# Fixed-wing mapping drone

**Who needs it and why**
- Survey firms, quarries and farm advisers map fields and pits from the air. Walking the ground takes days.
- One person carries the aircraft to the site, launches it and lands it. Dealers sell it and stock spares.

**Goals and targets**
- Volume: 1,500 a year.
- Span: 110 cm at most. Flying mass: 1,100 g.
- Flight: 59 minutes on one 11.1 V pack, at an average draw of 50 W.
- Airspeed: 11 m/s on slow survey lines, 30 m/s to get home against wind.
- Image positions good to 5 cm.
- Comes apart and goes together without tools. No piece longer than 750 mm.
- Battery and camera are changed in the field without tools.

**Must fit**
- Our mapping camera, looking straight down: body 72 x 56 x 40 mm, lens 36 mm across and 20 mm long, 110 g, 5 V.
- Our ground station, on 2.4 GHz.

**Loads and surroundings**
- Launched by hand: a 30 N grip must leave no lasting mark.
- Lands on grass without a runway, sinking at up to 2 m/s, and flies again at once.
- Dry weather, 0 to 40 °C, full sun, dust and cut grass.

**Cost**
- €1,500 to build, without the camera.
- A spare pair of wings should sell for under €150, since wings are what customers break.

**How we make things**
- We have a small assembly plant with machining, printing, sheet cutting and an electronics bench. Contract suppliers cover plastics, foam, castings, composites, rubber, textiles and circuit boards.

## Design

## What flight and landing ask for

1. **Mass and lift.** I size for 1.3 kg, because the first estimate is above the target. That is 12.8 N. At 11 m/s the air pressure is 74 Pa, so 0.3 m² of wing needs a lift coefficient of 12.8 / (74 x 0.3) = 0.58, which a gentle section gives.
2. **Gusts.** I take 5 g, or 64 N. About 35 per cent acts on each outer panel: 22 N, some 185 mm outside the joint, so 4.1 N m.
3. **Energy.** 11.1 V x 4.9 Ah = 54 Wh. Nine tenths of it at 50 W lasts 0.98 h, or 59 minutes.

## A wing without a tail

4. **Flying wing against tailed aircraft.** With 0.3 m² on 1.1 m of span the mean chord is 273 mm. A tail usually sits 2.5 chords back, here 680 mm. With the nose, that body exceeds 750 mm and needs a second joint with control links through it. A swept wing with a reflexed section needs only two elevons. Tips turned up by 35 degrees replace the fin.
5. **Propeller at the rear.** In front it would meet the ground first and stand in the airspeed probe's flow. The heavy pack goes to the nose to balance the motor. The launching hand is ahead of the blades, so the autopilot keeps the motor off until 0.3 s after the push of the throw has ended, and locks it again at every landing. At an assumed 8 m/s the aircraft has then flown 2.4 m, which carries the blades well past the hand. Without any lift it would have dropped 0.44 m. The motor starts only if the satellite receiver also shows more than 5 m/s over the ground, so that a throw broken off in the hand leaves it locked. The lock and the height really lost have to be tested.

## Wings that pull off and cost little

6. **Three pieces.** A one-piece wing is 1,100 mm long. Split at 153 mm from the centreline, the longest piece is about 650 mm.
7. **Two carbon struts per panel.** One strut would let the panel twist. The front strut, 7.85 mm outside and 7 mm inside, slides 63.5 mm into a cross tube of 8 mm bore and carries bending: 4,100 N mm / 17.5 mm³ = 235 MPa. Beyond an elbow a 6 x 5 mm spar follows the sweep: about 17 N x 200 mm / 11 mm³ = 310 MPa. I allow 500 MPa for roll-wrapped tube. The rear strut sets incidence. A nylon detent holds the panel, and it pulls off by hand.
8. **Servos in the body.** In the wings they would add a plug at each joint and put a servo into every spare wing. The price aim decides against that. Each servo lies on its hinge line and turns an acetal coupler, whose blade enters a clip in the elevon as the wing is pushed on.
9. **Servo torque.** At 30 m/s and 25 degrees, 551 Pa x 0.015 m² x 0.065 m x 0.3 (assumed coefficient) = 0.16 N m. The hinge film adds about 0.04. The servo stalls at 0.34 N m, so it can do this only briefly. At 13 m/s the sum is about 0.07, within its rated 0.11.
10. **Hinge.** Pins leave an open gap, and our moulder cannot fill a foam web thin enough to bend. A 0.15 mm polyester film across a 3 mm gap strains by 0.15 x 0.436 / (2 x 3) = 1.1 per cent at full travel, and seals the gap.

## Foam that is mostly air

11. **Moulded foam against composite shells.** Shells need hours of hand work each, and crack on landing. Foam comes out of the mould finished and gives way. The moulder's stock grade weighs 150 g a litre. A solid panel with its elevon, about 1.9 litres, would weigh 285 g, so I core everything large.
12. **Skins.** They are mostly 3.2 to 3.4 mm thick, on webs and on 5.5 mm pillars about 26 mm apart. The body parts at the chord plane so that both halves can be cored. Each wing is closed by a glued lower skin. A lighter special grade works against the price, but the mass target needs it.

## Landing on the belly

13. **Contact.** The aircraft lands on a 0.4 mm ASA skid, over 5 mm of foam, and on two fins on the nylon joint ribs. The lens ends 5 mm inside the belly.
14. **Yielding propeller.** Its axis is 40 mm above the ground and a blade reaches 127 mm. Legs tall enough to clear it would add drag and break. Instead two rubber bands hold the hub on a conical seat, so that it tips aside and slides back.
15. **Motor support.** Two 5 x 4 mm carbon longerons run from the rear cross tube to the motor mount, so the foam neck does not carry the motor alone.
16. **Battery.** A 5 mm bulkhead, two buttresses and a solid nose tip stand ahead of it.

## Drive

17. **Motor and propeller.** A 920 rpm/V outrunner turns a 10 x 8 inch propeller directly. A gearbox would add mass and wear. Unloaded pitch speed is 920 x 11.1 / 60 x 0.203 = 35 m/s. The climb takes about 18 A: 0.0104 N m/A x 18 = 0.19 N m before idle losses, against 0.18 rated and 0.2 peak. The controller limits the current to 20 A. The motor's own two ball bearings take the thrust, about 9 N at rest by estimate.

## Keeping signals clean and leads short

18. Power board, autopilot and a dual-frequency satellite receiver, which 5 cm positions call for, stand in one stack behind the battery. The compass sits 116 mm out in the right stub, away from motor current.
19. An aluminium plate on the stack carries radio, antenna sockets and airspeed probe. No lead goes to the top cover, which lifts off bare.
20. Power leads run on the left and most signal leads on the right, held beside the camera by foam forks. The converters for controls and camera have their own 4 A fuse, branched off ahead of the motor's 30 A fuse.
21. Air enters under the camera hatch, passes the speed controller and leaves through the neck.

## Making it at 1,500 a year

- **Foam mouldings:** body, covers, battery hatch, wings, wing skins, elevons. They need draft and no thin edges; trailing edges are 3.4 mm.
- **Injection mouldings:** ribs, clips and detents in PA6; motor mount, elbows and tees in glass-filled PA6; camera hatch and servo cradles in ASA; posts and avionics tray in ABS; couplers in acetal; probe in clear PC. Coupler, clip, elbow and detent are alike above and below, so one mould serves both sides.
- **Cut flat:** plywood battery tray, aluminium antenna plate, hinge film, labels.
- **Formed:** skid. **Turned:** propeller seat.
- **Circuit boards:** power board, autopilot, speed controller, compass.
- **Bought:** carbon tubes, motor, propeller, servos, pack, camera, receiver, radio, antennas, connectors, magnets, screws.

## Assembly and service

1. Glue skid, battery tray with its strap, ground sensor, compass, cross tubes and longerons to the lower body.
2. Screw the motor to its mount, and glue the mount on.
3. Fit the board stack and speed controller, and plug in the motor.
4. Glue on the nose cover, then fit the servos in their cradles.
5. Fit the antenna plate, connect its lines in the open and test. Screw the top cover on from below with six screws.
6. Glue on the ribs and screw on the couplers.
7. Build the wings and push them on.
8. Load camera and battery, close the hatches, and fit antennas and propeller.

For service, both antennas and six screws free the top cover.

## Check against the brief

The model that follows still lacks the lighter foam, the new drive and the shortened tips. All three hold up its release, and so do the cost count and, for the launcher's safety, the test of the launch lock of point 5.

- **Span 110 cm:** met as drawn, 1,100 mm, but with nothing left for tolerance. The tips must be shortened by what the moulder needs.
- **Mass 1,100 g:** missed. The estimate is 1,264 g without leads; this is the price of the stock foam. Body and wings need a lighter grade that saves at least 164 g, the weight of the leads and whatever the new drive adds; its density and skin thickness have to be worked out against the grip and the landing.
- **59 minutes at 50 W, 11.1 V:** to be tested at the real mass and with the new drive, also at 0 °C, where a pack gives less.
- **11 m/s:** to be tested; it needs a lift coefficient of 0.58.
- **30 m/s:** missed in level flight at nominal voltage. Estimated thrust is 2.4 N against 3 N of drag. It needs a fresh pack or a slight descent. Neither can be counted on when flying home, so motor and propeller must be chosen anew for 3.6 N at 30 m/s on a nearly empty pack, a fifth more than the estimated drag. This may add mass.
- **5 cm positions:** to be tested; a dual-frequency receiver is fitted.
- **No tools, pieces under 750 mm:** met, about 650 mm.
- **Battery and camera changes:** met, with magnetic hatches, a strap and a push-in camera pocket.
- **Camera fit:** met. A foam pocket of 71.6 x 55.6 mm grips the 72 x 56 mm body, the 36 mm lens has a 40 mm well, and the 5 V supply gives 1 A for 4 W. **2.4 GHz link:** modem fitted, range to be tested.
- **30 N grip:** to be tested. The estimate is 1.3 MPa, where the stock foam bears 1.5 to 2 and a lighter one less.
- **2 m/s landing:** to be tested. The estimate is 1.0 MPa in the neck foam.
- **Weather:** to be tested, above all controller heat at 40 °C and the dark foam in full sun. The motor is open to dust. The new one needs shielded bearings and a trial in dust and cut grass.
- **1,500 a year:** not shown. Moulded parts suit some 30 aircraft a week, but the hours for gluing and assembly have to be worked out.
- **Costs:** not costed. The €1,500 build and the €150 pair of wings both need a parts and labour count before release. Wings without servos and moulds shared by both sides serve them; the lighter foam works against them.
- **Other weak spots:** the motor climbs at its rated torque or just above, so the new one must be rated for more than the climb takes, and the balance point, estimated at 15.5 per cent of mean chord, must be worked out again for the lighter foam and the new drive, and confirmed.

design.py (build123d, millimetres) builds the pieces and their assembly, and ends with product, the parts list, where each made piece names the folder of its shop programs. Part 1 of 3:

FILE: design.py
"""Flying-wing mapping drone: foam body and wings, two elevons, pusher propeller."""
from functools import cache
from math import copysign, cos, hypot, pi, radians, sin, sqrt, tan

from build123d import *


# The airframe's own frame: nose at the origin and toward +y, right wing toward +x, the centre body's chord plane at z = 0.
CHORD_HEIGHT = 40.3  # chord plane above the ground, on skid and fins

# Aerofoil: reflexed, with a blunt trailing edge
FOIL_LAW = (1.4845, -0.63, -1.758, 1.4215, -0.518)  # the four-digit thickness law
FOIL_POINTS = 10
CAMBER, REFLEX = 0.4, 1.4
TRAILING_EDGE = 3.4

FOAM_WALL, NOSE_WALL, BELLY_WALL, WEB, WEB_DRAFT = 3.2, 3.4, 5, 3.2, 0.6
PILLAR_D, PILLAR_PITCH = 5.5, 26  # they tie the upper skin to the lower, so that a grip creases neither
WING_PILLARS = (179, 204, 229, 282, 309, 337, 390, 416, 442, 494)  # the x of each row
STUB_PILLARS, NOSE_PILLARS = [(110, -231), (98, -266), (120, -268)], [(108, -148)]

# Centre section: x, leading edge, trailing edge, thickness, and how far the nose is drawn forward into the pod
STUB_ROWS = [(0, -78, -393, 35, 18), (25, -79, -396, 35, 19), (50, -82, -400, 35, 22), (70, -86, -403, 35, 20), (85, -93, -406, 35, 11),
             (100, -103, -408, 35, 2), (120, -117, -412, 35, 0), (140, -131, -415, 35, 0), (160, -145, -418, 35, 0)]
STUB_TAPER = -0.1

# Pod: y, half width, top, belly, fullness, and the height and width of its blend into the wing above and below
POD_ROWS = [(-0.5, 1.5, 1.2, -1.2, 2, 0.3, 0.3, 0), (-6, 14, 7, -6.5, 2, 1, 1, 0), (-14, 30, 13, -12, 2.1, 2, 2, 0), (-30, 50, 21, -19, 2.3, 3, 3, 0),
            (-54, 70, 29.5, -26.5, 2.7, 3, 3, 0), (-81, 84, 36, -32.5, 3, 3, 3, 0), (-113, 87, 40, -37, 3.4, 9, 8, 2), (-145, 85, 42, -39.5, 3.8, 16, 12, 6),
            (-178, 80, 42.5, -39.9, 4, 19, 14, 8), (-210, 74, 42, -39.9, 4, 19, 15, 8), (-245, 73, 41, -39.8, 3.9, 17, 15, 8), (-280, 75, 38, -38, 3.8, 14, 13, 8),
            (-306, 74, 34, -34, 3.6, 12, 12, 9), (-328, 69, 26, -27, 3.2, 10, 10, 10), (-346, 63, 16, -17, 2.9, 6, 6, 10), (-362, 55, 8, -8.5, 2.7, 3, 3, 9),
            (-376, 46, 2.5, -2.5, 2.6, 1, 1, 8)]
POD_POINTS = 9
KEEL, KEEL_END = 8, -81  # the crease along the top of the nose: the slope of its flanks, and where it has run out

# Motor neck: y, half width, half height
NECK_D, NECK_END = 45, -401
NECK_ROWS = [(-296, 9, 29), (-322, 15, 29.5), (-348, 19.5, 27.5), (-375, 22, 24.5), (NECK_END, NECK_D / 2, NECK_D / 2)]
SPIGOT_D, SPIGOT_LENGTH = 42, 14  # the neck's end inside the motor mount
SPIGOT_KEY = (1.6, 1.8)  # width and height of the mount's rib, which keeps the motor's leads at the bottom
NECK_BORE, NECK_BORE_START = 31, -331  # for cooling air, leads, and the key that turns the motor's screws
NECK_VAULT, NECK_VAULT_END = 4, -388  # the cover's half of the bore stands this much higher over the motor's plug
NECK_BLEND, SEAM_CORNER = 5, 5  # radii where the trailing edge meets the neck, and at the end of the cover's seam

# Two longerons carry the motor mount from the rear cross tube, and are bedded in the neck
LONGERON_D, LONGERON_BORE, LONGERON_AT, LONGERON_BED = 5, 4, (12, -7.5), -346  # its x and z, and the y at which its bed starts
LONGERON_GRIP, LONGERON_BOSS = 12, 7.5  # length of the sockets at both ends, and the diameter of those in the mount
TEE_LENGTH, TEE_WALL = 10, 1.3

# Joint ribs: their two edges in plan, each with the radius of its turn at the leading edge
JOINT_X, RIB_X = 153, 139.5
RIB_INNER = ([(166, -111.5), (RIB_X, -149), (RIB_X, -450)], 20)
RIB_OUTER = ([(175, -117.5), (149, -154.5), (149, -280), (JOINT_X, -360), (JOINT_X, -450)], 15)
RIB_PROUD, RIB_WALL, RIB_WEB, RIB_DRAFT = 0.5, 0.9, 1, 0.7
FIN = [(-360, 0), (-412, 0), (-439, -37), (-438, -CHORD_HEIGHT), (-424, -CHORD_HEIGHT), (-360, -7)]  # y, z
FIN_T, FIN_FLANGE, RIB_TAIL_WALL = 1.7, 9, 1.1  # the band is thicker behind its last web but one, where it carries the fin

# Wing panels
HALF_SPAN, DIHEDRAL = 550, 3
SWEEP, TRAILING_SWEEP = 35.3, 27.5
ROOT_LEAD, ROOT_TRAIL = -140, -448.5  # at JOINT_X
ROOT_THICK, TIP_THICK, WING_TAPER = 34, 24, 0.6
TIP_BEND, BEND_WIDTH, TIP_ANGLE = 486, 28, 35
PANEL_START, PANEL_END = 145, TIP_BEND - BEND_WIDTH / 2
# Upturned tip: x at the leading edge and at the trailing edge, how far the nose is cut back, thickness
TIP_ROWS = [(482, 483, 0, 23), (492, 494, 1.5, 21.5), (502, 505, 5, 19), (512, 517, 11, 16), (522, 529, 20, 12.5), (531, 541, 32, 8.5), (537, HALF_SPAN, 42, 4)]
TAPE_T, TAPE_WIDTH, TAPE_START = 0.2, 9, 158

# The wing's bays are closed by a lower skin of the same foam, which is glued into a rebate and onto every web and pillar
WING_WALL, SKIN_T, WING_WEBS, TIP_BAY_END = 3.4, 3.2, (255, 364), 522
BAY_FRONT, BAY_REAR, TIP_BAY_REAR, SKIN_LAP = 13.5, 9.5, 42, 4

# Elevons
HINGE_Y, HINGE_SWEEP = -375, 27.3  # where the hinge line crosses JOINT_X
ELEVON_RANGE, HINGE_GAP, HINGE_BEVEL = 25, 3, 2
ELEVON_ROOT, ELEVON_TIP, SLIT = 160, 378, 3
ELEVON_CORNER = [(ELEVON_ROOT, -425), (196, -478)]  # cut away, clear of the propeller
ROOT_FACET, FACET_DROP = [(177, -398), (179, -452)], 2  # from this line the upper face slopes down to the root
ROOT_STUDS, ROOT_RIBS, ROOT_RELIEF_X = (-396, -406), (-413, -418, -423), 170.5  # they stand on that slope
ROOT_STUD, ROOT_RIB, ROOT_RELIEF = 4.5, (12, 3), 0.8

FLEXURE, FLEXURE_T = (26, 249, -9.5, 9), 0.15  # along the hinge line, and across it
FLEXURE_KEY, FLEXURE_KEYS = 3, 12  # holes that key the glue
GROOVE, GROOVE_T = (171, 374.6), 1.1  # in the elevon's nose, for the film and a bead of glue: x from and to, height

# Coupler and elevon clip, from where the hinge line crosses JOINT_X
COUPLER_D, COUPLER_END, COUPLER_BORE, COUPLER_WEB = 7.5, 8.5, 4.3, 1.5
BLADE, BLADE_T = [(1.4, -1), (6.8, -4), (10.3, -10), (8, -25), (1.4, -25)], 3  # its edge is raked, and enters next to the hinge line first
BLADE_EDGE, BLADE_TAPER = 0.8, 2.8
CLIP, JAW_T = [(1.5, -9), (9, -9), (14.5, -15), (14.5, -29), (1.5, -29)], 1.1
CLIP_MOUTH, CLIP_BEAD, CLIP_ROOT = 6, (4, 4.8), 11.2  # a flared mouth, a bead that alone grips the blade, and the slot's end
CLIP_GRIP, CLIP_PLAY = 0.3, 0.2  # the beads stand this much closer than the blade is thick, and the jaws behind them this much wider
TONGUE, TONGUE_T = [(12, -29), (14.5, -29), (22, -40), (32, -50), (42, -44), (42, -35), (14.5, -20.8), (12, -20.8)], 2  # moulded into the elevon
TONGUE_KEYS, TONGUE_KEY = [(25, -34), (34, -41)], 5
COUPLER_NOTCH = [(145, -367), (160, -367), (164, -371), (164, -390), (145, -390)]

# Servo, in the hinge's frame: 23 x 9.2 x 24.5 case, 21-tooth spline
SERVO_TOP, SERVO_HEIGHT, SERVO_T, SERVO_AFT, SERVO_FORE = -31, 24.5, 9.2, -6, 17
EAR_SEAT, EAR_T, EAR_REACH, EAR_HEIGHT = -37.5, 1.5, 4.5, 7
EAR_HOLES = (SERVO_AFT - 2.5, SERVO_FORE + 2.5)
SPLINE_D, SPLINE_ROOT, SPLINE_TEETH, SPLINE_END, SPLINE_LENGTH = 4.8, 4.3, 21, -27, 3.1
CRADLE, CRADLE_WALL, CRADLE_RIM, CRADLE_DRAFT = (-60, 10, -13.5, 24.5), 1, -0.2, 4
CRADLE_FLANGE = 2.5  # lies on a ledge in the foam, and so sets the servo's height
EAR_POST, PILOT_D = 5.5, 1.7

# Struts and cross tubes: y, the socket's bore, the strut's bore, the cross tube's diameter, where the strut starts
FRONT_STRUT, REAR_STRUT = (-218, 8, 7, 9, 84), (-310, 6, 5, 7, 88)
STRUT_PLAY, TUBE_END, REAR_STRUT_END = 0.15, 147.5, 260  # the play is ground off the struts
ELBOW_X, ELBOW_D, ELBOW_FLOOR = 214, 10.6, 2.5
STRUT_LEG, SPAR_LEG, DRILL_POINT = 26, 32, 118  # the elbow's two sockets
LEG_NOTCHES, LEG_NOTCH, LEG_FLANGE = (4.6, 14.6, 24.6), 7, 3.8  # the spar's leg is cored from its sides: closed hoops remain, between an upper and a lower flange
SPAR_D, SPAR_BORE, SPAR_SWEEP, SPAR_LENGTH = 6, 5, 39, 320
BOND = 0.1  # glue gap, on a diameter
DETENT_AT, DETENT_T, DETENT_BASE = (149, -264, 0), 3, (15.5, 36, -9, 9)
PRONG = [(16, 5.9), (-1.05, 5.9), (-1.8, 6.8), (-2.5, 6.8), (-6.8, 4.8), (-6.8, 2.9), (14.5, 2.9), (16, 2)]  # ramped both ways: the wing pulls off by hand
DETENT_SLOT = (12, 3.4)
RIB_WEBS, RIB_GATE = (-185, -243, -285, -334, -359), 3
RIB_NOSE_WEBS = (-150, -159)  # their edges are glued to the nose cover and the lower body
RIB_WINDOWS = [(-172, 20, 20), (-199, 21, 24), (-233, 14, 24), (-296, 14, 18), (-324, 14, 15), (-346.5, 19, 12)]  # y, length, height

# Seam of the top cover, and hatches
COVER_FRONT, DECK_FRONT, DECK_HALF, LEDGE, LEDGE_T, NECK_SEAM = -168, -132, 65, 14, 3.6, 6
COVER_REAR = [(190, -387), (120, -387), (70, -378)]  # ends where two layers of foam still fill
HATCH_R, HATCH_Y, HATCH_GAP = 73, -114, 0.5
HATCH_MAGNETS = [(42, -68), (64, -120)]
LID = [(53, -230), (60, -306)]  # camera hatch
LID_T, LID_MAGNETS, LID_BOSS = 1, [(47.5, -243), (51, -297)], 7.5
LID_RIB, LID_RIB_FOOT = (13.4, 14.7, -297, -239), 14  # stiffens the hatch from ledge to ledge, and holds the camera down
NOTCH_R, NOTCH_DEPTH, INLET_DEPTH, INLET_R, INLET_X = 10, 10, 7, 9, 28
VENT_X, VENT_Y, VENT_PITCH, VENTS, VENT_SIZE = 28.5, -253.5, 11, 4, (11, 3)
MAGNET_D, MAGNET_T = 5, 2
LABEL, LABEL_Y, LABEL_LAND, LABEL_T = (106, 42), -177, 41.3, 0.1
SPOT_D, BATTERY_SPOT, CAMERA_SPOT, SPOT_SINK = 20, -94, -272, 0.3
BAND_WIDTH, BAND_ANGLE = 15.5, 350
SKID, SKID_T = (-42, 42, -306, -78), 0.4

# Bays in the foam: x from and to, y from and to
FOAM_DRAFT = 1.5
BATTERY_BAY, PLUG_WELL, BATTERY_FLOOR = (-56.5, 56.5, -131, -91.5), (-34, 34, -86.5, -52), -24
BULKHEAD_T, BUTTRESS_T, BUTTRESS_X, SOLID_NOSE = 5, 3.6, 40, -24  # the bulkhead stops the battery; buttresses and nose crush ahead of it
NOSE_PEG_X, NOSE_PEG = 70, 4.5  # two pegs on the bulkhead locate the nose cover
LEAD_NOTCH, LEAD_NOTCH_X = 12, 56.5
AVIONICS_BAY, AVIONICS_FLOOR = (-57, 57, -208, -135.5), -24
CAMERA_Y, CAMERA_FLOOR, CAMERA_BAY, CAMERA_GRIP = -268, -14, (-40, 40, -299, -237), 0.2
FINGER_X, FINGER_R = 40, 11.5  # scallops beside the camera
CONTROLLER_FLOOR = -1.5
STUB_HOLLOW = [(60, -97), (84, -100), (100, -118), (120, -133), (136, -145), (136, -372), (22, -372), (22, -346)]
SERVO_LAND = [(140, -321), (92, -321), (78, -346), (78, -375), (140, -375)]  # solid in the lower body
SIDE_WEB_X, SIDE_WEB_END, SADDLE = 84, -230, (-335, -298)  # a web runs aft to the front cross tube, and a saddle carries the rear one
SADDLE_SEAT = (67, 88, -316, -304)  # under the tube it reaches in to the pod's wall
LEAD_GUIDES, LEAD_SLOT = (-226, -303), (45, 55, 17)  # forks under the cover, which keep the leads beside the camera: y; x from and to, roof

# The top cover stands on posts, which are screwed from below
COVER_POSTS = [(112, -192), (120, -290), (34, -353)]
POST_D, POST_STEM, POST_FLANGE, POST_TOP, POST_BOSS = 5, 3.7, (10, 1.2), 4, 16.6
POST_WINGS = (16, 1)  # span and thickness: four wings stand in slots of the foam, and take the screw's torque
WASHER, WASHER_SEAT = (8, 2.7, 0.8), -4  # the washer squeezes the foam until it meets the post

# Equipment
BATTERY, BATTERY_Y, TRAY_T = (98, 35, 48), -111, 1.5
STRAP_WIDTH, STRAP_T = 20, 2
STRAP_WAY, TRAY_WINDOW = (-12, 12, -132, -89.7), (24, 14)  # channels in both walls, and the window through which a new strap is led across
XT60, XT60_AT, XT60_SEAT = (15.5, 8, 16), (-6, -68), -9
PACK_LEADS = {1: (-20, 26, -80.5, -59), -1: (-14, 30, -84, -52)}  # by pole: the x at which each leaves the pack, and its loop's far x, rear y and front y
PACK_LEAD_Z = 21
XT30, XT30_AT = (5.2, 10.2, 5), (-50, -264, -1)  # width, height and pitch of the controller's supply plug
MR30, MR30_AT = (12, 5.2, 3.5), (0, -360, 11.7)  # the same of the motor's plug, which stands above the seam, where fingers reach it
PLUG_STOP = 4  # the wall behind the motor's socket, which takes the push of the plug
PLUG_LENGTH, PLUG_NOSE, PLUG_GRIP = 10, 5, 0.2  # of each half; a foam fork grips the socket
USB, USB_AT, USB_MOUTH = (6, 12, 12), (59, -102), (1.85, 6.9, 4)  # the mouth of a USB Micro-B socket
CAMERA, LENS_D, LENS_LENGTH = (72, 56, 40), 36, 20
SENSOR, SENSOR_FLOOR, SENSOR_LENS = (20, 20, 8), -33, 12
STACK_Y, STACK_HOLES, BOARD_T, RECEIVER_T = -170, (64, 41.5), 1, 1.6
STANDOFFS, STANDOFF_HEX, STANDOFF_THREAD = (12, 10, 25), 5, 6  # M2.5, male and female: under the autopilot, the receiver and the antenna plate
STACK_TRAY, STACK_TRAY_T, STACK_POST = (76, 52), 1, (7, 7)
INSERT_D, INSERT_LENGTH = 3.5, 5  # knurled M2.5 inserts, set hot into the moulded tray
POWER_BOARD, AUTOPILOT, RECEIVER, CONTROLLER, COMPASS = (84, 52), (92, 52), (70, 47.5), (92, 26), (17, 14)
CONTROLLER_Y, CONTROLLER_HOLES = -330, [(36, -7), (-39, -7)]
CONTROLLER_MIDDLE = (-6, 0)  # its bridge lies on the centreline, and its capacitors to the left
COMPASS_AT, COMPASS_FLOOR = (116, -248), -11  # out in the right stub, far from the motor's current
POWER_Z = AVIONICS_FLOOR + STACK_POST[1]
AUTOPILOT_Z = POWER_Z + BOARD_T + STANDOFFS[0]
RECEIVER_Z = AUTOPILOT_Z + BOARD_T + STANDOFFS[1]
RADIO, RADIO_AT = (34, 24, 5), (-4, -170)

# The antenna plate carries radio, antennas and probe on top of the stack, so that no lead or hose goes to the cover
PLATE = [(-44, -137.5), (-44, -153), (-36, -166), (-36, -195), (-28, -195), (-28, -174), (28, -174), (28, -195), (36, -195), (44, -183), (44, -137.5),
         (28, -137.5), (28, -166), (-28, -166), (-28, -137.5)]
PLATE_T, PLATE_Z = 1, RECEIVER_Z + RECEIVER_T + STANDOFFS[2]
PLATE_REST, PLATE_PAD = (38.5, 46, -141.5, -136.2), (26.5, 45, -160, DECK_FRONT)  # its front corners lie between pillars of the nose cover and pads of the top cover
AVIONICS_ROOF = PLATE_Z + PLATE_T

# Where leads meet the boards, from each board's origin
POWER_PADS = {"battery +": (-24, 22), "battery -": (-17.5, 22), "controller +": (-24, -22), "controller -": (-17.5, -22), "rails": (38.7, 0)}
AUTOPILOT_PLUGS = {"radio": (-41, 18), "ground sensor": (-41, 5.5), "left servo": (-41, -5.5), "receiver": (-41, -17), "lamp": (41, 19), "right servo": (41, -8), "camera": (41, -19)}  # beside the receiver
EDGE_PLUGS = {"rails": (19.5, -22.7), "usb": (5.5, -22.7), "controller": (-4.5, -22.7), "compass": (-14.5, -22.7)}  # on the autopilot's rear edge, entered from behind
AIRSPEED_AT, AIRSPEED_BARB, AIRSPEED_HEIGHT = (39.5, 4), (-1.4, 3.2), 9.6  # the sensor, and its front barb
CONTROLLER_PADS = {"+": (-49, 8.5), "-": (-49, 1), "a": (-13, -8.5), "b": (0, -8.5), "c": (13, -8.5), "signal": (35.5, 6)}
COMPASS_PLUG = (-4.5, 0)

# On the deck
WHIP_AT, GNSS_AT, PITOT_AT = (-35.5, -147), (37, -178), (35.5, -148.5)
GNSS_D, GNSS_TOP, WHIP_TOP = 27, 86, 76
SMA_D, SMA_PITCH, SMA_LENGTH, SMA_GRIP, SMA_HEX = 6.35, 0.706, 11, 5, 8  # SMA, 1/4-36 UNS
PITOT, PITOT_TOP, PITOT_NOSE, PITOT_PITCH = (7, 15), 57, 12, 4.6
PITOT_HEIGHT = PITOT_TOP - AVIONICS_ROOF
PITOT_TUBE, PITOT_BORE, PITOT_HOLE = 4.4, 3.4, 1.5
NIPPLE = [(0.6, 5), (1.6, 5), (1.6, 0), (2, 0), (2, -1.5), (1.1, -1.5), (1.1, -4), (1.35, -4), (0.9, -6.5), (0.6, -6.5)]  # shank, collar and barb
HOSE_D = 3.5  # silicone hose, bore 2

# Propeller drive, along its axis from the motor's mounting face
MOUNT_SKIRT, MOUNT_WALL, FIREWALL, CHEEK = 22, 1.4, 3, 23
AIR_HOLE, AIR_HOLES, AIR_CIRCLE = 6, 5, 31.6  # the cooling air's way out, over the upper half of the wall
MOTOR_D, MOTOR_BASE, MOTOR_HEIGHT, STATOR_D, SHAFT_D, SHAFT_FLATS = 28, 25.6, 27, 22, 4, 3.5
MOTOR_HOLES = [(9.5, 0), (-9.5, 0), (0, 8), (0, -8)]  # the 16 x 19 cross of 28 mm outrunners, M3
MOTOR_LEADS, LEAD_D = -15.5, 3  # silicone wire of 16 AWG
SEAT_Z, SEAT_D, SEAT_LENGTH, SEAT_SCREW, SEAT_CHAMFER = 28, 14, 14, 7, 0.4
HUB_D, HUB_T, BAND_D = 16, 9, 1.6
HUB_BORE, HUB_HEXAGON, HUB_SOCKET = 4, 7, 3.2  # the stock propeller's bore, and its socket for an ISO 4032 M4 nut: across flats, depth
PILOT, PILOT_TOP, PILOT_LENGTH = 9, 5.6, 2.8  # a cone: the hub tips off it, and slides back onto it
PILOT_FLATS = HUB_HEXAGON - 0.2  # the cone's foot is a hexagon, which drives the hub in that socket
# Blade of a slim 10 x 8 inch propeller, which takes 15 A at rest and 18 A in the climb: radius, width, rise across it, thickness, forward rake
BLADE_ROWS = [(5.5, 9, 2.5, 4.2, 0), (15, 10, 6, 4.2, 0.6), (27, 12, 10, 4, 2), (41, 14.5, 11.4, 3.4, 2.6), (56, 17, 9.8, 2.7, 2), (72, 17, 7.6, 2.2, 1.2),
              (88, 16, 5.9, 1.9, 0.8), (103, 13, 4.1, 1.6, 0.5), (115, 9.5, 2.7, 1.4, 0.3), (123, 6, 1.6, 1.25, 0.2), (127, 3, 0.8, 1.1, 0.2)]
BLADE_CAMBER, BLADE_THINNING, BLADE_TAIL = 0.035, 0.7, 0.25  # its aerofoil: camber, how much the rear is thinned, and the trailing edge


# Frames and outer shapes

def ahead(x, at_joint, sweep):
    """The y of a swept line at x."""
    return at_joint - (x - JOINT_X) * tan(radians(sweep))


def rise(x):
    """Height of the wing's chord at x: dihedral, then the upturned tip."""
    into = min(max(x - TIP_BEND + BEND_WIDTH / 2, 0), BEND_WIDTH)
    tip = into ** 2 / (2 * BEND_WIDTH) + max(x - TIP_BEND - BEND_WIDTH / 2, 0)
    return (x - JOINT_X) * tan(radians(DIHEDRAL)) + tip * tan(radians(TIP_ANGLE))


def swept(sweep):
    """The direction of a swept line in the right wing's chord plane."""
    return Vector(1, -tan(radians(sweep)), tan(radians(DIHEDRAL))).normalized()


def wing_plane(origin, sweep):
    """X along a swept line, Y forward. The plane holds the way in which the wing slides on."""
    return Plane(origin, swept(sweep), swept(sweep).cross(Vector(1, 0, 0)))


def sided(plane, side):
    """Where a piece that is alike above and below lies: as it is on the right (1), turned over on the left (-1)."""
    return plane.location if side > 0 else Plane(across(plane.origin), across(plane.x_dir), -across(plane.z_dir)).location


def across(v):
    return Vector(-v.X, v.Y, v.Z)


def other_side(shape):
    with BuildPart() as part:
        add(shape.mirror(Plane.YZ))
    return part.part


def both_sides(shapes):
    return [*shapes, *(s.mirror(Plane.YZ) for s in shapes)]


def symmetric(half):
    """A closed outline from its right half."""
    return [*half, *((-x, y) for x, y in reversed(half) if x)]


def pairs(points):
    return [(side * x, y) for x, y in points for side in (1, -1)]


def around(at, size, more=0.0):
    """The bounds of a rectangle about a point, with more all round."""
    return at[0] - size[0] / 2 - more, at[0] + size[0] / 2 + more, at[1] - size[1] / 2 - more, at[1] + size[1] / 2 + more


def oblong(x0, x1, y0, y1):
    return [(x0, y0), (x1, y0), (x1, y1), (x0, y1)]


def prism(outline, start, end, draft=0, radius=0, plane=Plane.XY):
    """An outline drawn from start to end; with draft it narrows toward the end, as a mould's core does."""
    area = sum(a[0] * b[1] - b[0] * a[1] for a, b in zip(outline, [*outline[1:], outline[0]]))
    with BuildPart() as part:
        with BuildSketch(plane.offset(start)) as sketch:
            Polygon(*(outline if area > 0 else outline[::-1]), align=None)
            if radius:
                fillet(sketch.vertices(), radius)
        extrude(amount=end - start, taper=draft)
    return part.part


def peg(at, d, start, end, draft=0, plane=Plane.XY):
    """A round pin or hole from start to end, narrowing by its draft."""
    with BuildPart() as part:
        with BuildSketch(plane.offset(start)):
            with Locations(at):
                Circle(d / 2)
        extrude(amount=end - start, taper=draft)
    return part.part


def trough(plane, d, start, end):
    """A round-bottomed slot along a plane's normal, open toward its +y."""
    with BuildPart() as part:
        with BuildSketch(plane.offset(start)):
            with Locations((0, 20)):
                SlotCenterToCenter(40, d, rotation=90)
        extrude(amount=end - start)
    return part.part


def foil_half(u, taper):
    """Half the thickness at u along the chord, as a share of the greatest. taper thins the rear."""
    return (FOIL_LAW[0] * sqrt(u) + sum(c * u ** k for k, c in enumerate(FOIL_LAW) if k)) * (1 - taper * u * u)


def foil(lead, trail, thick, taper, grow=0.0, nose=0.0, edge=TRAILING_EDGE):
    """An upright aerofoil from the point lead to the point trail. taper thins its rear, grow offsets it, nose draws its front out."""
    lead, way = Vector(lead), Vector(trail) - Vector(lead)

    def spot(turn):
        u = 1 - cos(turn / 2)
        half = thick * foil_half(u, taper) + u * edge / 2
        camber = CAMBER * thick * u * (1 - u) * (1 - REFLEX * u)
        return Vector(u * way.length - nose * max(1 - u / 0.35, 0) ** 2, camber + (half if turn > 0 else -half))

    points = []
    for k in range(-FOIL_POINTS, FOIL_POINTS + 1):
        turn = pi * k / FOIL_POINTS
        along = (spot(turn * 0.999 + 0.001) - spot(turn * 0.999 - 0.001)).normalized()
        p = spot(turn) + Vector(-along.Y * (abs(k) < FOIL_POINTS), along.X) * grow
        points.append(lead + way.normalized() * p.X + Vector(0, 0, p.Y))
    return Wire([Edge.make_spline(points, parameters=list(range(len(points)))), Edge.make_line(points[-1], points[0])])


def pod_section(y, width, top, belly, full, foot_up, foot_down, blend, drop=0.0):
    """The pod across y: a full crown and belly, whose walls run out into the wing."""
    def quarter(high, foot, way):
        turns = [pi / 2 * k / POD_POINTS for k in range(1, POD_POINTS)]
        reach = [(abs(cos(t)) ** full + abs(sin(t)) ** full) ** (-1 / full) for t in turns]
        crown = [(width * r * sin(t), foot + (high - foot) * r * cos(t)) for t, r in zip(turns, reach)]
        return [(x, way * z) for x, z in (*crown, (width + blend * 0.15, foot), (width + blend, foot * 0.75), (width + blend * 1.3, foot * 0.35))]

    def keeled(x, z):
        return x, z + tan(radians(KEEL)) * max(1 - (y / KEEL_END) ** 4, 0) * width / 4 * max(1 - 2 * x / width, 0) ** 2

    half = [*quarter(-belly, foot_down, -1), *(keeled(*p) for p in (*reversed(quarter(top, foot_up, 1)), (width / 40, top)))]
    half = [(half[0][0] / 2, belly), *half]
    poles = [(x, y, z - drop) for x, z in ((0, belly), *half, keeled(0, top), *((-x, z) for x, z in reversed(half)), (0, belly))]
    spans = len(poles) - 3
    return Wire([Edge.make_bspline(poles, [0] * 3 + list(range(spans + 1)) + [spans] * 3, 3)])


@cache
def pod(drop=0.0):
    return Solid.make_loft([pod_section(*row, drop=drop) for row in POD_ROWS])


@cache
def pod_inside(wall):
    """The pod less its wall, which is drawn thicker where the skin lies aslant."""
    rows = []
    for y, width, top, belly, full, foot_up, foot_down, blend in POD_ROWS[2:-1]:
        slant = wall * (1 + 0.3 * max(1.4 + y / 55, (-y - 290) / 40, 0))
        rows.append((y, width - 1.15 * slant ** 3 / wall ** 2, top - slant, belly + slant, full, max(foot_up - wall, foot_up / 2), max(foot_down - wall, foot_down / 2), blend))
    return Solid.make_loft([pod_section(*row) for row in rows])


@cache
def on_pod(x, y):
    """The plane that touches the top of the pod there."""
    point, normal = max(pod().find_intersection_points(Axis((x, y, 0), (0, 0, 1))), key=lambda hit: hit[0].Z)
    return Plane(point, Vector(0, 1, 0).cross(normal), normal)


def inboard(edge, shift=0.0):
    """All that lies between the centreline and one edge of the right rib."""
    points, radius = edge
    line = [(x + shift, y) for x, y in points]
    with BuildPart() as part:
        with BuildSketch(Plane.XY.offset(-90)) as plan:
            Polygon((line[0][0], 40), (-10, 40), (-10, line[-1][1]), *line[::-1], align=None)
            fillet(plan.vertices().sort_by_distance((*line[1], 0))[0], radius)
        extrude(amount=200)
    return part.part


@cache
def between_ribs():
    with BuildPart() as part:
        add(both_sides([inboard(RIB_INNER)]))
    return part.part


@cache
def stubs():
    rows = [(-r[0], *r[1:]) for r in STUB_ROWS[:0:-1]] + STUB_ROWS
    return Solid.make_loft([foil((x, lead, 0), (x, trail, 0), thick, STUB_TAPER, nose=nose) for x, lead, trail, thick, nose in rows])


def neck_blends():
    """They round the corners between trailing edge and neck."""
    x, y = NECK_D / 2 + NECK_BLEND, NECK_END - 0.5
    with BuildPart() as blends:
        with BuildSketch():
            Polygon(*oblong(-x, x, NECK_END + 0.5, y + 2 * NECK_BLEND), align=None)
            with Locations(*pairs([(x - 0.3, y)])):
                Circle(NECK_BLEND, mode=Mode.SUBTRACT)
        extrude(amount=FOAM_WALL / 2, both=True)
    return blends.part


@cache
def centre_skin():
    """The whole centre body: wing stubs, pod and motor neck."""
    with BuildPart() as neck:
        for y, width, height in NECK_ROWS:
            with BuildSketch(Plane.XZ.offset(-y)):
                Ellipse(height, width, rotation=-90)
        loft()
        with BuildSketch(Plane.XZ.offset(-NECK_END)):
            Circle(SPIGOT_D / 2)
        extrude(amount=SPIGOT_LENGTH)
    with BuildPart() as skin:
        add(stubs())
        add(between_ribs(), mode=Mode.INTERSECT)
        add(pod())
        add(neck.part)
        add(neck_blends())
    return skin.part


def wing_section(x, grow=0.0):
    thick = ROOT_THICK + (TIP_THICK - ROOT_THICK) * (x - JOINT_X) / (PANEL_END - JOINT_X)
    return foil((x, ahead(x, ROOT_LEAD, SWEEP), rise(x)), (x, ahead(x, ROOT_TRAIL, TRAILING_SWEEP), rise(x)), thick, WING_TAPER, grow)


@cache
def wing_skin():
    """The right panel with its elevon and upturned tip."""
    tip = [foil((front, ahead(front, ROOT_LEAD, SWEEP) - back, rise(front)), (rear, ahead(rear, ROOT_TRAIL, TRAILING_SWEEP), rise(rear)), thick, WING_TAPER,
                edge=TRAILING_EDGE * hypot(1, rise(rear + 1) - rise(rear))) for front, rear, back, thick in TIP_ROWS]
    with BuildPart() as skin:
        add(Solid.make_loft([wing_section(PANEL_START), wing_section(PANEL_END)], ruled=True))
        add(Solid.make_loft([wing_section(PANEL_END), *tip]))
    return skin.part


def rib_skin(grow):
    """The rib's band, from the centre section's last aerofoil but one, with draft toward the wing."""
    x, lead, trail, thick, _ = STUB_ROWS[-2]
    slope, draft = tan(radians(SWEEP)), tan(radians(RIB_DRAFT))
    return Solid.make_loft([foil((x + d, lead, 0), (x + d, trail - 1 + d * draft, 0), thick, STUB_TAPER, grow - d * draft, -d * slope) for d in (-2, 20)], ruled=True)


CLIP_PLANE = Plane((JOINT_X, HINGE_Y, 0), swept(0), swept(0).cross(Vector(0, 1, 0)))  # the wing's chord plane
HINGE = Plane(CLIP_PLANE.origin, swept(HINGE_SWEEP), CLIP_PLANE.z_dir)
ELEVON_AT = CLIP_PLANE.from_local_coords((CLIP[3][0], (CLIP[3][1] + CLIP[2][1]) / 2, 0))
HINGE_SECTION = Plane(HINGE.origin, HINGE.y_dir, HINGE.x_dir)
SPAR = wing_plane((ELBOW_X, FRONT_STRUT[0], 0), SPAR_SWEEP)
ELBOW = Plane(SPAR.origin, (1, 0, 0), SPAR.z_dir)
MOTOR = Plane.XZ.offset(MOUNT_SKIRT - NECK_END)
ALONG_X, OVER = Rot(0, 90, 0), Rot(180, 0, 0)
BLADE_TURN = HINGE.x_dir.get_angle(CLIP_PLANE.x_dir)
SPAR_SOCKET = Plane.YZ.rotated((0, 0, -SPAR.x_dir.get_angle(ELBOW.x_dir)))


# Centre body

def bay(bounds, mouth, floor, radius=3):
    return prism(oblong(*bounds), mouth, floor, FOAM_DRAFT, radius)


def web(bounds, top, way=-1):
    """A wall or pad that rises to top from the belly (-1), or hangs from the roof (1)."""
    return prism(oblong(*bounds), top, 45 * way, -WEB_DRAFT)


def boss(at, d, top, way=-1):
    return peg(at, d, top, 45 * way, -WEB_DRAFT)


def along(x, y0, y1, thick=WEB):
    return x - thick / 2, x + thick / 2, y0, y1


def athwart(y, x0, x1, thick=WEB):
    return x0, x1, y - thick / 2, y + thick / 2


@cache
def body_hollow(way, wall=FOAM_WALL):
    """All inside the body's skin, below the seam (-1) or above it (1)."""
    with BuildPart() as room:
        add(Pos(0, 0, -way * wall) * stubs())
        add(prism(symmetric(STUB_HOLLOW), -30, 30), mode=Mode.INTERSECT)
        add(pod_inside(wall))
        split(bisect_by=Plane.XY.offset(-way * 0.5), keep=Keep.TOP if way > 0 else Keep.BOTTOM)
    return room.part


def cored(hollow, *webs):
    with BuildPart() as room:
        add(hollow)
        for part in webs:
            add(part, mode=Mode.SUBTRACT)
    return room.part


def cover_space():
    """All that lies above the top cover's seam."""
    with BuildPart() as space:
        add(prism(symmetric([(COVER_REAR[0][0], COVER_FRONT), *COVER_REAR]), 0, 70))
        add(prism(oblong(NECK_END, NECK_ROWS[2][0], NECK_SEAM, 70), -NECK_D, NECK_D, radius=SEAM_CORNER, plane=Plane.YZ))
        add(prism(oblong(-DECK_HALF, DECK_HALF, COVER_FRONT - 5, DECK_FRONT), LEDGE, 70))
    return space.part


def nose_space():
    # The nose's upper half is a moulding of its own, so that both halves can be cored
    return prism(oblong(-200, 200, COVER_FRONT, 20), 0, 70)


def hatch_space(gap, floor=LEDGE):
    """The battery hatch's outline, narrowing down to its ledge."""
    top = 45
    r = HATCH_R + gap + 0.4
    with BuildPart() as space:
        with BuildSketch(Plane.XY.offset(top)):
            with BuildLine():
                rear = DECK_FRONT + HATCH_GAP - gap - (top - LEDGE) * tan(radians(FOAM_DRAFT)) * (gap > 0)
                ThreePointArc((r, HATCH_Y), (0, HATCH_Y + r), (-r, HATCH_Y))
                Polyline((-r, HATCH_Y), (-r, rear), (r, rear), (r, HATCH_Y))
            make_face()
        extrude(amount=floor - top, taper=FOAM_DRAFT)
    return space.part


def cradle_space(wall=0.0):
    """The servo cradle's sloping outside, in the hinge's frame."""
    s0, s1, n0, n1 = CRADLE
    return prism(oblong(s0 + wall, s1, n0 + wall, n1 - wall), 5, -14, CRADLE_DRAFT, 4 - wall)


def cradle_flange(gap=0.0):
    s0, s1, n0, n1 = CRADLE
    wide = CRADLE_FLANGE + gap
    return prism(oblong(s0 - wide, s1, n0 - wide, n1 + wide), CRADLE_RIM - CRADLE_WALL, 6, -CRADLE_DRAFT, 4 + wide)


def cross_tubes():
    return [peg((y, 0), d + BOND, -170, 170, plane=Plane.YZ) for y, _, _, d, _ in (FRONT_STRUT, REAR_STRUT)]


def lengthwise(x, z, way=1):
    """A plane that looks aft from there, with its +y upward (1) or downward (-1)."""
    return Plane((x, 0, z), (way, 0, 0), (0, -1, 0))


def neck_trough(way, z=0, end=NECK_END):
    """The neck's bore, open upward (1) or downward (-1)."""
    return trough(lengthwise(0, z, way), NECK_BORE, -NECK_BORE_START, -end + (way < 0))


def longeron_beds():
    x, z = LONGERON_AT
    return both_sides([web((x - (LONGERON_D + BOND) / 2 - WEB, NECK_BORE / 2 + 1, NECK_END - 1, LONGERON_BED), z)])


def longeron_grooves():
    return [trough(lengthwise(*at), LONGERON_D + BOND, -REAR_STRUT[0], -NECK_END) for at in pairs([LONGERON_AT])]


def motor_plug_cradle():
    """A pedestal in the neck, whose jaws grip the motor's socket and whose front wall stops it."""
    x, y, z = MR30_AT
    half, top, back = (MR30[0] - PLUG_GRIP) / 2 + WEB, z + MR30[1] / 2, y + PLUG_LENGTH
    with BuildPart() as cradle:
        add(prism(oblong(x - half, x + half, y + 1, back + PLUG_STOP), top, -NECK_BORE / 2 - 2, -WEB_DRAFT))
        add(prism(oblong(*around(MR30_AT, (MR30[0] - PLUG_GRIP, 2 * PLUG_LENGTH))), top, z - MR30[1] / 2), mode=Mode.SUBTRACT)
        add(prism(oblong(*around((x, back), (2 * MR30[2] + LEAD_D + 0.2, 3 * PLUG_STOP))), top, z - LEAD_D / 2 - 0.2), mode=Mode.SUBTRACT)  # the leads' notch
    return cradle.part


def spigot_bore():
    """With grooves for the motor's leads and for the mount's two sockets."""
    ends = (-NECK_END, -NECK_END + SPIGOT_LENGTH + 30, -WEB_DRAFT)
    with BuildPart() as bore:
        add(peg((0, 0), NECK_BORE, *ends, Plane.XZ))
        add(prism(oblong(*around((0, MOTOR_LEADS + LEAD_D / 2), (3 * LEAD_D + 0.6, 2 * LEAD_D))), *ends, 1.4, Plane.XZ))
        add([peg(at, LONGERON_BOSS - 0.2, *ends, Plane.XZ) for at in pairs([LONGERON_AT])])
    return bore.part


def seam_webs(way):
    """The webs, bosses and pillars that meet their like across the seam, and carry the cross tubes."""
    runs = [(SIDE_WEB_END, COVER_FRONT if way > 0 else BATTERY_BAY[2]), SADDLE]
    return [*both_sides([web(along(SIDE_WEB_X, *run), -way, way) for run in runs]), *(boss(at, POST_BOSS, -way, way) for at in pairs(COVER_POSTS)),
            *(boss(at, PILLAR_D, -way, way) for at in pairs(STUB_PILLARS))]


def nose_webs(way):
    """Bulkhead, buttresses, solid tip and pillars, which are glued to their like across the seam."""
    front = BATTERY_BAY[3]
    return [web((-100, 100, front, front + BULKHEAD_T), -way, way), web((-60, 60, SOLID_NOSE, 0), -way, way), *both_sides([web(along(BUTTRESS_X, front + 1, 0, BUTTRESS_T), -way, way)]),
            *(boss(at, PILLAR_D, -way, way) for at in pairs(NOSE_PILLARS))]


def nose_pegs():
    return pairs([(NOSE_PEG_X, BATTERY_BAY[3] + BULKHEAD_T / 2)])


def controller_posts():
    return [(x, CONTROLLER_Y + y) for x, y in CONTROLLER_HOLES]


def post_socket():
    """The room for a post's flange, peg and wings, open toward -z. The wings' slots run right through the boss."""
    with BuildPart() as socket:
        with BuildSketch(Plane.XY.offset(-1)):
            Circle((POST_D + BOND) / 2)
            for turn in (45, -45):
                Rectangle(POST_BOSS + 1, POST_WINGS[1] + BOND, rotation=turn)
        extrude(amount=POST_TOP + 1.1)
        add(peg((0, 0), POST_FLANGE[0] + BOND, -1, POST_FLANGE[1]))
    return socket.part


def strap_way(top, floor):
    return prism(oblong(*STRAP_WAY), top, floor, WEB_DRAFT)


def plug_seat(at, size):
    """The slot of the fork that holds a plug's socket."""
    return prism(oblong(*around(at, (size[0] - PLUG_GRIP, 2 * PLUG_LENGTH))), 2, at[2] - size[1] / 2)


def lead_notches():
    """For the battery's leads on the left, and the USB lead on the right."""
    rear, front = BATTERY_BAY[2:]
    places = [(-BUTTRESS_X, XT60_AT[1] - 1), (-LEAD_NOTCH_X, front + BULKHEAD_T / 2), *pairs([(LEAD_NOTCH_X, rear - WEB / 2)])]
    return [bay(around(at, (LEAD_NOTCH, LEAD_NOTCH)), 1, -LEAD_NOTCH - 1, 0) for at in places]


def lower_webs():
    rear, front = BATTERY_BAY[2:]
    _, tray_side, *tray_ends = around((0, STACK_Y), STACK_TRAY, WEB + 0.3)
    left, right, back, fore = around((0, CAMERA_Y), CAMERA, WEB - CAMERA_GRIP)
    return [
        cored(prism(oblong(*SKID), -15, -45), pod(-BELLY_WALL)), *longeron_beds(), web(athwart(STRAP_WAY[2] - WEB / 2, STRAP_WAY[0] - WEB, STRAP_WAY[1] + WEB), 1),
        *seam_webs(-1), web(athwart(rear - WEB / 2, -90, 90), 1), *nose_webs(-1), *(boss(at, NOSE_PEG + 2 * WEB + 0.4, 1) for at in nose_pegs()),
        web(around(XT60_AT, XT60, WEB + BOND), 1), web(around((0, STACK_Y), SENSOR, WEB + 0.5), SENSOR_FLOOR + 4),
        web(athwart(back + WEB / 2, left, right), 1), web(athwart(fore - WEB / 2, left, right), 1), boss((0, CAMERA_Y), LENS_D + 4 + 2 * WEB + 1, CAMERA_FLOOR),
        *both_sides([prism(SERVO_LAND, 1, -45, -WEB_DRAFT), web(SADDLE_SEAT, 1), web(along(right - WEB / 2, back, fore), 1), web(along(BATTERY[0] / 2 + 1 + WEB, rear - 1, front + 1), BATTERY_FLOOR + 8),
                     *(web(along(x, rear - 1, front + 1), BATTERY_FLOOR) for x in (STRAP_WIDTH, BATTERY[0] / 2 - 5)),
                     web(along(STACK_HOLES[0] / 2 - 4, *tray_ends), AVIONICS_FLOOR + WEB), web(athwart(STACK_Y, STACK_HOLES[0] / 2 - 4, tray_side), AVIONICS_FLOOR + WEB)]),
        *(boss(at, POST_BOSS, CONTROLLER_FLOOR - POST_STEM) for at in controller_posts()),
        web(around(COMPASS_AT, COMPASS, WEB + 0.2), COMPASS_FLOOR + 2), web(athwart(XT30_AT[1] + PLUG_LENGTH / 2, XT30_AT[0] - XT30[0] / 2 - WEB, left + 1, 5), 1),
    ]


def lower_pockets():
    """What the upper mould half forms in the lower body, beside its hollow."""
    lead, (x, y), post = (SERVO_AFT + SERVO_FORE) / 2, XT60_AT, CONTROLLER_FLOOR - POST_STEM
    return [
        prism(oblong(*around(XT60_AT, XT60, BOND)), 1, XT60_SEAT), bay((x - XT60[0], x + XT60[0] / 2 - 1.5, y - 2.6, y + 2.6), 1, XT60_SEAT - 14.5, 0),
        *lead_notches(), plug_seat(XT30_AT, XT30), strap_way(1, BATTERY_FLOOR - 2.5 * STRAP_T), *(peg(at, NOSE_PEG + 0.3, 1, -NOSE_PEG - 0.5, 2) for at in nose_pegs()),
        bay(around((0, STACK_Y), STACK_TRAY, 0.2), AVIONICS_FLOOR + WEB + 1, AVIONICS_FLOOR), bay(around(COMPASS_AT, COMPASS, 0.2), COMPASS_FLOOR + 3, COMPASS_FLOOR, 2),
        *(Pos(*at, post) * OVER * post_socket() for at in controller_posts()),
        bay((*around((0, 0), SPIGOT_KEY, 0.2)[:2], NECK_END - SPIGOT_LENGTH - 1, NECK_END), SPIGOT_D / 2 + 1, SPIGOT_D / 2 - SPIGOT_KEY[1] - 0.2, 0),
        bay(around((0, STACK_Y), SENSOR, 0.3), AVIONICS_FLOOR, SENSOR_FLOOR, 1), peg((0, STACK_Y), SENSOR_LENS + 2, SENSOR_FLOOR + 1, -43),
        peg((0, CAMERA_Y), LENS_D + 4, CAMERA_FLOOR + 1, -43, WEB_DRAFT), cored(neck_trough(1), *longeron_beds()), *longeron_grooves(), *cross_tubes(),
        *both_sides([HINGE.location * cradle_space(-BOND), HINGE.location * cradle_flange(BOND), prism(oblong(-112, CRADLE[0] + 3, lead - 3, lead + 3), 7, -2.2, CRADLE_DRAFT, plane=HINGE)]),
        *(peg(at, POST_D + 0.3, 1, WASHER_SEAT - 1) for at in pairs(COVER_POSTS)),
    ]


def screw_wells():
    return [peg(at, WASHER[0] + 0.6, WASHER_SEAT, -45, -WEB_DRAFT) for at in pairs(COVER_POSTS)]


@cache
def make_lower_body():
    with BuildPart() as body:
        add(centre_skin())
        add([cover_space(), nose_space()], mode=Mode.SUBTRACT)
        add(cored(body_hollow(-1), lower_webs()), mode=Mode.SUBTRACT)
        add([*lower_pockets(), spigot_bore(), *screw_wells()], mode=Mode.SUBTRACT)
        add(motor_plug_cradle())
    return body.part


def plate_rests():
    """Two pillars under the antenna plate's front corners, each with a foot that joins the wall ahead of it."""
    x0, x1, y0, _ = PLATE_REST
    return both_sides([prism(oblong(*PLATE_REST), PLATE_Z, LEDGE, -WEB_DRAFT), prism(oblong(x0 - 0.4, x1 + 0.4, y0 - 0.4, DECK_FRONT - 1), 0, LEDGE, -WEB_DRAFT)])


def nose_openings():
    """What the upper mould half forms in the nose cover."""
    top = LEDGE + 1
    return [*(prism(oblong(*bounds), top, LEDGE - LEDGE_T - 1, FOAM_DRAFT, 4) for bounds in (BATTERY_BAY, PLUG_WELL, AVIONICS_BAY)), strap_way(top, -1),
            prism(oblong(*around((USB_AT[0] - 2, USB_AT[1]), (USB[0] + 4, USB[1]), BOND)), top, -1),
            *(peg(at, MAGNET_D + BOND, top, LEDGE - MAGNET_T) for at in pairs(HATCH_MAGNETS))]


def nose_hollow():
    rim = prism(oblong(-DECK_HALF - LEDGE_T, DECK_HALF + LEDGE_T, COVER_FRONT - 5, DECK_FRONT + 2), LEDGE - LEDGE_T, 45)
    return cored(body_hollow(1, NOSE_WALL), hatch_space(HATCH_GAP + LEDGE_T, LEDGE - LEDGE_T), rim, web((-48, 48, AVIONICS_BAY[3] + 0.2, BATTERY_BAY[2] - 0.2), -1, 1),
                 web((USB_AT[0] - USB[0] / 2, *around(USB_AT, USB, WEB + 0.6)[1:3], BATTERY_BAY[3] + 1), -1, 1),
                 *(boss(at, MAGNET_D + 2 * WEB, LEDGE - MAGNET_T - FOAM_WALL, 1) for at in pairs(HATCH_MAGNETS)), *nose_webs(1))


@cache
def make_nose_cover():
    with BuildPart() as nose:
        add(centre_skin())
        add(nose_space(), mode=Mode.INTERSECT)
        for room in (cover_space(), hatch_space(HATCH_GAP), nose_hollow(), *nose_openings()):
            add(room, mode=Mode.SUBTRACT)
        add([peg(at, NOSE_PEG, 0, -NOSE_PEG, 2) for at in nose_pegs()])
        add(plate_rests())
    return nose.part


def lid_seat(at):
    """Where the camera hatch's magnet meets the body's."""
    return round(on_pod(*at).origin.Z - LID_T - MAGNET_T - 1, 1)

def cover_pockets():
    """What the lower mould half forms in the top cover, beside its hollow."""
    ears = (EAR_SEAT - EAR_POST - 1, EAR_SEAT + EAR_T + 3, CRADLE[2] + 1, CRADLE[3] - 1)
    servo = [((SERVO_TOP - SERVO_HEIGHT - 2, SERVO_TOP + 1, SERVO_AFT - 1.4, SERVO_FORE + 1.4), SERVO_T / 2 + 0.1), (ears, EAR_HEIGHT / 2 + 0.2), ((SERVO_TOP - 2, 0, -5.3, 5.3), COUPLER_D / 2 + 0.5)]
    return [bay(CAMERA_BAY, 20, 45, 4), *(peg(at, 2 * FINGER_R, 20, 45, FOAM_DRAFT) for at in pairs([(FINGER_X, CAMERA_Y - 2)])),
            neck_trough(-1), neck_trough(-1, NECK_VAULT, NECK_VAULT_END), *cross_tubes(),
            *both_sides([prism(oblong(*bounds), -3, roof, CRADLE_DRAFT, plane=HINGE) for bounds, roof in servo]),
            *(Pos(*at, 0) * post_socket() for at in pairs(COVER_POSTS))]


def finger_notches():
    """Where each is, its radius and its depth. The last two are air inlets, which lead under the camera hatch."""
    return [((0, DECK_FRONT), NOTCH_R, INLET_DEPTH), ((0, LID[1][1]), NOTCH_R, NOTCH_DEPTH), *((at, INLET_R + 1, INLET_DEPTH) for at in pairs([(INLET_X, LID[0][1])]))]


def cover_hollow():
    seat = cored(lid_outline(HATCH_GAP + WEB + 0.5), pod(LID_T + FOAM_WALL + 0.4))
    front = [(-1, DECK_HALF + 1, DECK_FRONT - WEB, DECK_FRONT + 1), (DECK_HALF - WEB, DECK_HALF + 1, COVER_FRONT - WEB, DECK_FRONT), (DECK_HALF - WEB, RIB_X, COVER_FRONT - WEB, COVER_FRONT + 1)]
    deck = both_sides([web(bounds, -1, 1) for bounds in front])
    pads = both_sides([web(PLATE_PAD, AVIONICS_ROOF, 1)])
    land = prism(oblong(*around((0, LABEL_Y), LABEL, WEB)), LABEL_LAND - FOAM_WALL, 45)
    x0, x1, roof = LEAD_SLOT
    guides = both_sides([cored(web(athwart(y, x0 - WEB, x1 + WEB), 5, 1), bay((x0, x1, y - 5, y + 5), 4, roof, 0)) for y in LEAD_GUIDES])
    return cored(body_hollow(1), seat, land, deck, pads, guides, seam_webs(1),
                 *(boss(at, 2 * (r + WEB) + 0.6, on_pod(*at).origin.Z - depth - FOAM_WALL, 1) for at, r, depth in finger_notches()),
                 *(boss(at, LID_BOSS + 1 + 2 * WEB, lid_seat(at) - MAGNET_T - FOAM_WALL, 1) for at in pairs(LID_MAGNETS)))


def lid_outline(gap):
    (front, y0), (rear, y1) = LID
    return prism(symmetric([(front + gap, y0 + gap), (rear + gap, y1 - gap)]), 15, 50, radius=2 + gap)


def finger_notch(at, r, depth):
    return peg(at, 2 * r + 0.6, on_pod(*at).origin.Z + 3, on_pod(*at).origin.Z - depth, 4)


def cover_wells():
    """What the upper mould half forms in the top cover."""
    wells = [finger_notch(at, r, depth) for at, r, depth in finger_notches()]
    wells[2:] = [cored(inlet, prism(oblong(-60, 60, LID[0][1], LID[0][1] + 20), 20, 50)) for inlet in wells[2:]]
    for at in pairs(LID_MAGNETS):
        wells += [peg(at, LID_BOSS + 1, 45, lid_seat(at), FOAM_DRAFT), peg(at, MAGNET_D + BOND, lid_seat(at) + 1, lid_seat(at) - MAGNET_T)]
    nose = along(PITOT_AT[0], PITOT_AT[1], PITOT_AT[1] + PITOT_NOSE + 0.6, PITOT_TUBE + 1.2)  # the cover drops over the probe's nose, which hides this slot
    return [*wells, *(peg(at, d, 45, PLATE_Z, FOAM_DRAFT) for at, d in ((WHIP_AT, 11), (GNSS_AT, 14))), *(prism(oblong(*bounds), 45, PLATE_Z, 1, 2) for bounds in (around(PITOT_AT, PITOT, 0.4), nose))]


@cache
def make_top_cover():
    land = oblong(*around((0, LABEL_Y), LABEL, 0.5))
    with BuildPart() as cover:
        add(centre_skin())
        add(cover_space(), mode=Mode.INTERSECT)
        add(cored(lid_outline(HATCH_GAP), pod(LID_T)), mode=Mode.SUBTRACT)
        add(prism(land, LABEL_LAND, LABEL_LAND + 4, radius=4.5), mode=Mode.SUBTRACT)
        add(prism(land, LABEL_LAND - 2 * FOAM_WALL, LABEL_LAND, radius=4.5))
        add(cover_hollow(), mode=Mode.SUBTRACT)
        add([*cover_pockets(), *cover_wells()], mode=Mode.SUBTRACT)
    return cover.part


def spot(y):
    """The flat land of a round label."""
    return on_pod(0, y).offset(-SPOT_SINK)


def hatch_pockets():
    """Hollow inside its rim, and open at the rear, where the battery stands close to the deck."""
    with BuildPart() as room:
        add(hatch_space(-WEB - 0.5, LEDGE - 1))
        add(prism(oblong(*BATTERY_BAY[:2], DECK_FRONT - 1, HATCH_Y), LEDGE - 1, 45))
        add(pod_inside(FOAM_WALL + SPOT_SINK), mode=Mode.INTERSECT)
    return [cored(room.part, *(boss(at, MAGNET_D + 2 * WEB, LEDGE - 2, 1) for at in pairs(HATCH_MAGNETS))),
            *(peg(at, MAGNET_D + BOND, LEDGE - 1, LEDGE + MAGNET_T) for at in pairs(HATCH_MAGNETS))]


@cache
def make_battery_hatch():
    with BuildPart() as hatch:
        add(pod())
        add(hatch_space(0), mode=Mode.INTERSECT)
        for pocket in hatch_pockets():
            add(pocket, mode=Mode.SUBTRACT)
        add(peg((0, 0), SPOT_D + 1, 0, 3, plane=spot(BATTERY_SPOT)), mode=Mode.SUBTRACT)
    return hatch.part


def lid_bosses():
    foot, ends = CAMERA_FLOOR + CAMERA[2], [(y, on_pod(LID_RIB[0], y).origin.Z - LID_T - 1) for y in LID_RIB[2:]]
    with BuildPart() as rib:
        add(prism(oblong(*LID_RIB), 42, foot, 0.55))
        add(prism([(ends[0][0], 43), ends[0], *((CAMERA_Y + k * LID_RIB_FOOT / 2, foot) for k in (-1, 1)), ends[1], (ends[1][0], 43)], 0, 20, plane=Plane.YZ), mode=Mode.INTERSECT)
    return [*both_sides([rib.part]), peg((0, 0), SPOT_D + 3, 1, -LID_T, plane=spot(CAMERA_SPOT)), *(peg(at, LID_BOSS, on_pod(*at).origin.Z + 3, lid_seat(at), 1) for at in pairs(LID_MAGNETS))]


@cache
def make_camera_hatch():
    with BuildPart() as room:
        add(pod(LID_T))
        add(lid_bosses(), mode=Mode.SUBTRACT)
    with BuildPart() as lid:
        add(pod())
        add(lid_outline(0), mode=Mode.INTERSECT)
        add(room.part, mode=Mode.SUBTRACT)
        add([peg(at, MAGNET_D + BOND, lid_seat(at) - 1, lid_seat(at) + MAGNET_T) for at in pairs(LID_MAGNETS)], mode=Mode.SUBTRACT)
        with BuildSketch(Plane.XY.offset(20)):
            with Locations(*pairs([(INLET_X, LID[0][1])])):
                Circle(INLET_R)
            for side in (1, -1):
                with Locations(*[(side * VENT_X, VENT_Y - k * VENT_PITCH) for k in range(VENTS)]):
                    SlotOverall(*VENT_SIZE, rotation=45 * side)
        extrude(amount=30, mode=Mode.SUBTRACT)
        add(peg((0, 0), SPOT_D + 1, 0, 3, plane=spot(CAMERA_SPOT)), mode=Mode.SUBTRACT)
    return lid.part


SKID_HOLES = [(CAMERA_Y, LENS_D + 4), (STACK_Y, SENSOR_LENS + 2)]


@cache
def make_skid():
    with BuildPart() as skid:
        with BuildSketch(Plane.XY.offset(-15)):
            with Locations((0, (SKID[2] + SKID[3]) / 2)):
                Rectangle(SKID[1] - SKID[0], SKID[3] - SKID[2])
            for y, d in SKID_HOLES:
                with Locations((0, y)):
                    Circle(d / 2, mode=Mode.SUBTRACT)
        extrude(amount=-35)
        add(pod(SKID_T), mode=Mode.INTERSECT)
        add(pod(), mode=Mode.SUBTRACT)
    return skid.part


def make_cover_post():
    with BuildPart() as post:
        add([peg((0, 0), POST_FLANGE[0], 0, POST_FLANGE[1]), peg((0, 0), POST_D, 0, -POST_STEM, 1), peg((0, 0), POST_D, POST_FLANGE[1], POST_TOP, 1)])
        with BuildSketch():
            for turn in (45, -45):
                Rectangle(*POST_WINGS, rotation=turn)
        extrude(amount=POST_TOP, taper=0.5)
        Hole(PILOT_D / 2)
    return post.part


def tee_socket():
    return peg((0, LONGERON_AT[1]), LONGERON_D + BOND / 2, -LONGERON_GRIP / 2, 40, -0.5, Plane.XZ)


def make_longeron_tee():
    """A ring on the rear cross tube, with the longeron's socket across it below."""
    bore, z = REAR_STRUT[3] + BOND, LONGERON_AT[1]
    with BuildPart() as tee:
        with BuildSketch(Plane.YZ):
            Circle(bore / 2 + TEE_WALL)
        extrude(amount=TEE_LENGTH / 2, both=True, taper=1)
        add(peg((0, z), LONGERON_D + BOND + 2 * TEE_WALL, -LONGERON_GRIP / 2, LONGERON_GRIP / 2, plane=Plane.XZ))
        add([peg((0, 0), bore, -TEE_LENGTH, TEE_LENGTH, plane=Plane.YZ), tee_socket()], mode=Mode.SUBTRACT)
    return tee.part


def rib_room():
    """The hollow of the right rib, open toward the body, between its webs and sockets."""
    with BuildPart() as tail_band:
        add(prism(oblong(130, 170, -450, RIB_WEBS[-2]), -30, 30))
        add(rib_skin(RIB_PROUD - RIB_TAIL_WALL), mode=Mode.SUBTRACT)
    with BuildPart() as room:
        add(rib_skin(RIB_PROUD - RIB_WALL))
        add(prism(oblong(-460, -410, -10, 10), 160, 130, RIB_DRAFT, plane=Plane.YZ), mode=Mode.SUBTRACT)
        add(tail_band.part, mode=Mode.SUBTRACT)
        add(inboard(RIB_OUTER, -RIB_WEB), mode=Mode.INTERSECT)
        for y in (*RIB_NOSE_WEBS, *RIB_WEBS):
            add(prism([(130, y - 0.4), (160, y - 0.7), (160, y + 0.7), (130, y + 0.4)], -30, 30), mode=Mode.SUBTRACT)
        for y, d in (*((y, d + 2.8) for y, _, _, d, _ in (FRONT_STRUT, REAR_STRUT)), (RIB_WEBS[2], RIB_GATE)):
            add(peg((y, 0), d, 160, 130, RIB_DRAFT, Plane.YZ), mode=Mode.SUBTRACT)
    return room.part


def rib_sockets():
    return [peg((y, 0), d + BOND, TUBE_END + 0.1, 130, -0.6, Plane.YZ) for y, _, _, d, _ in (FRONT_STRUT, REAR_STRUT)]


def fin_root():
    """Thickens the band's underside toward the fin."""
    ys = [FIN[0][0] + (FIN[1][0] - 2 - FIN[0][0]) * k / 3 for k in range(4)]
    under = [(y, min(p.Z for p, _ in rib_skin(RIB_PROUD).find_intersection_points(Axis((RIB_X, y, 0), (0, 0, 1)))) - 0.35) for y in ys]
    return prism([*under, (ys[-1], 0), (ys[0], 0)], JOINT_X + 1, RIB_X - 1, RIB_DRAFT, plane=Plane.YZ)
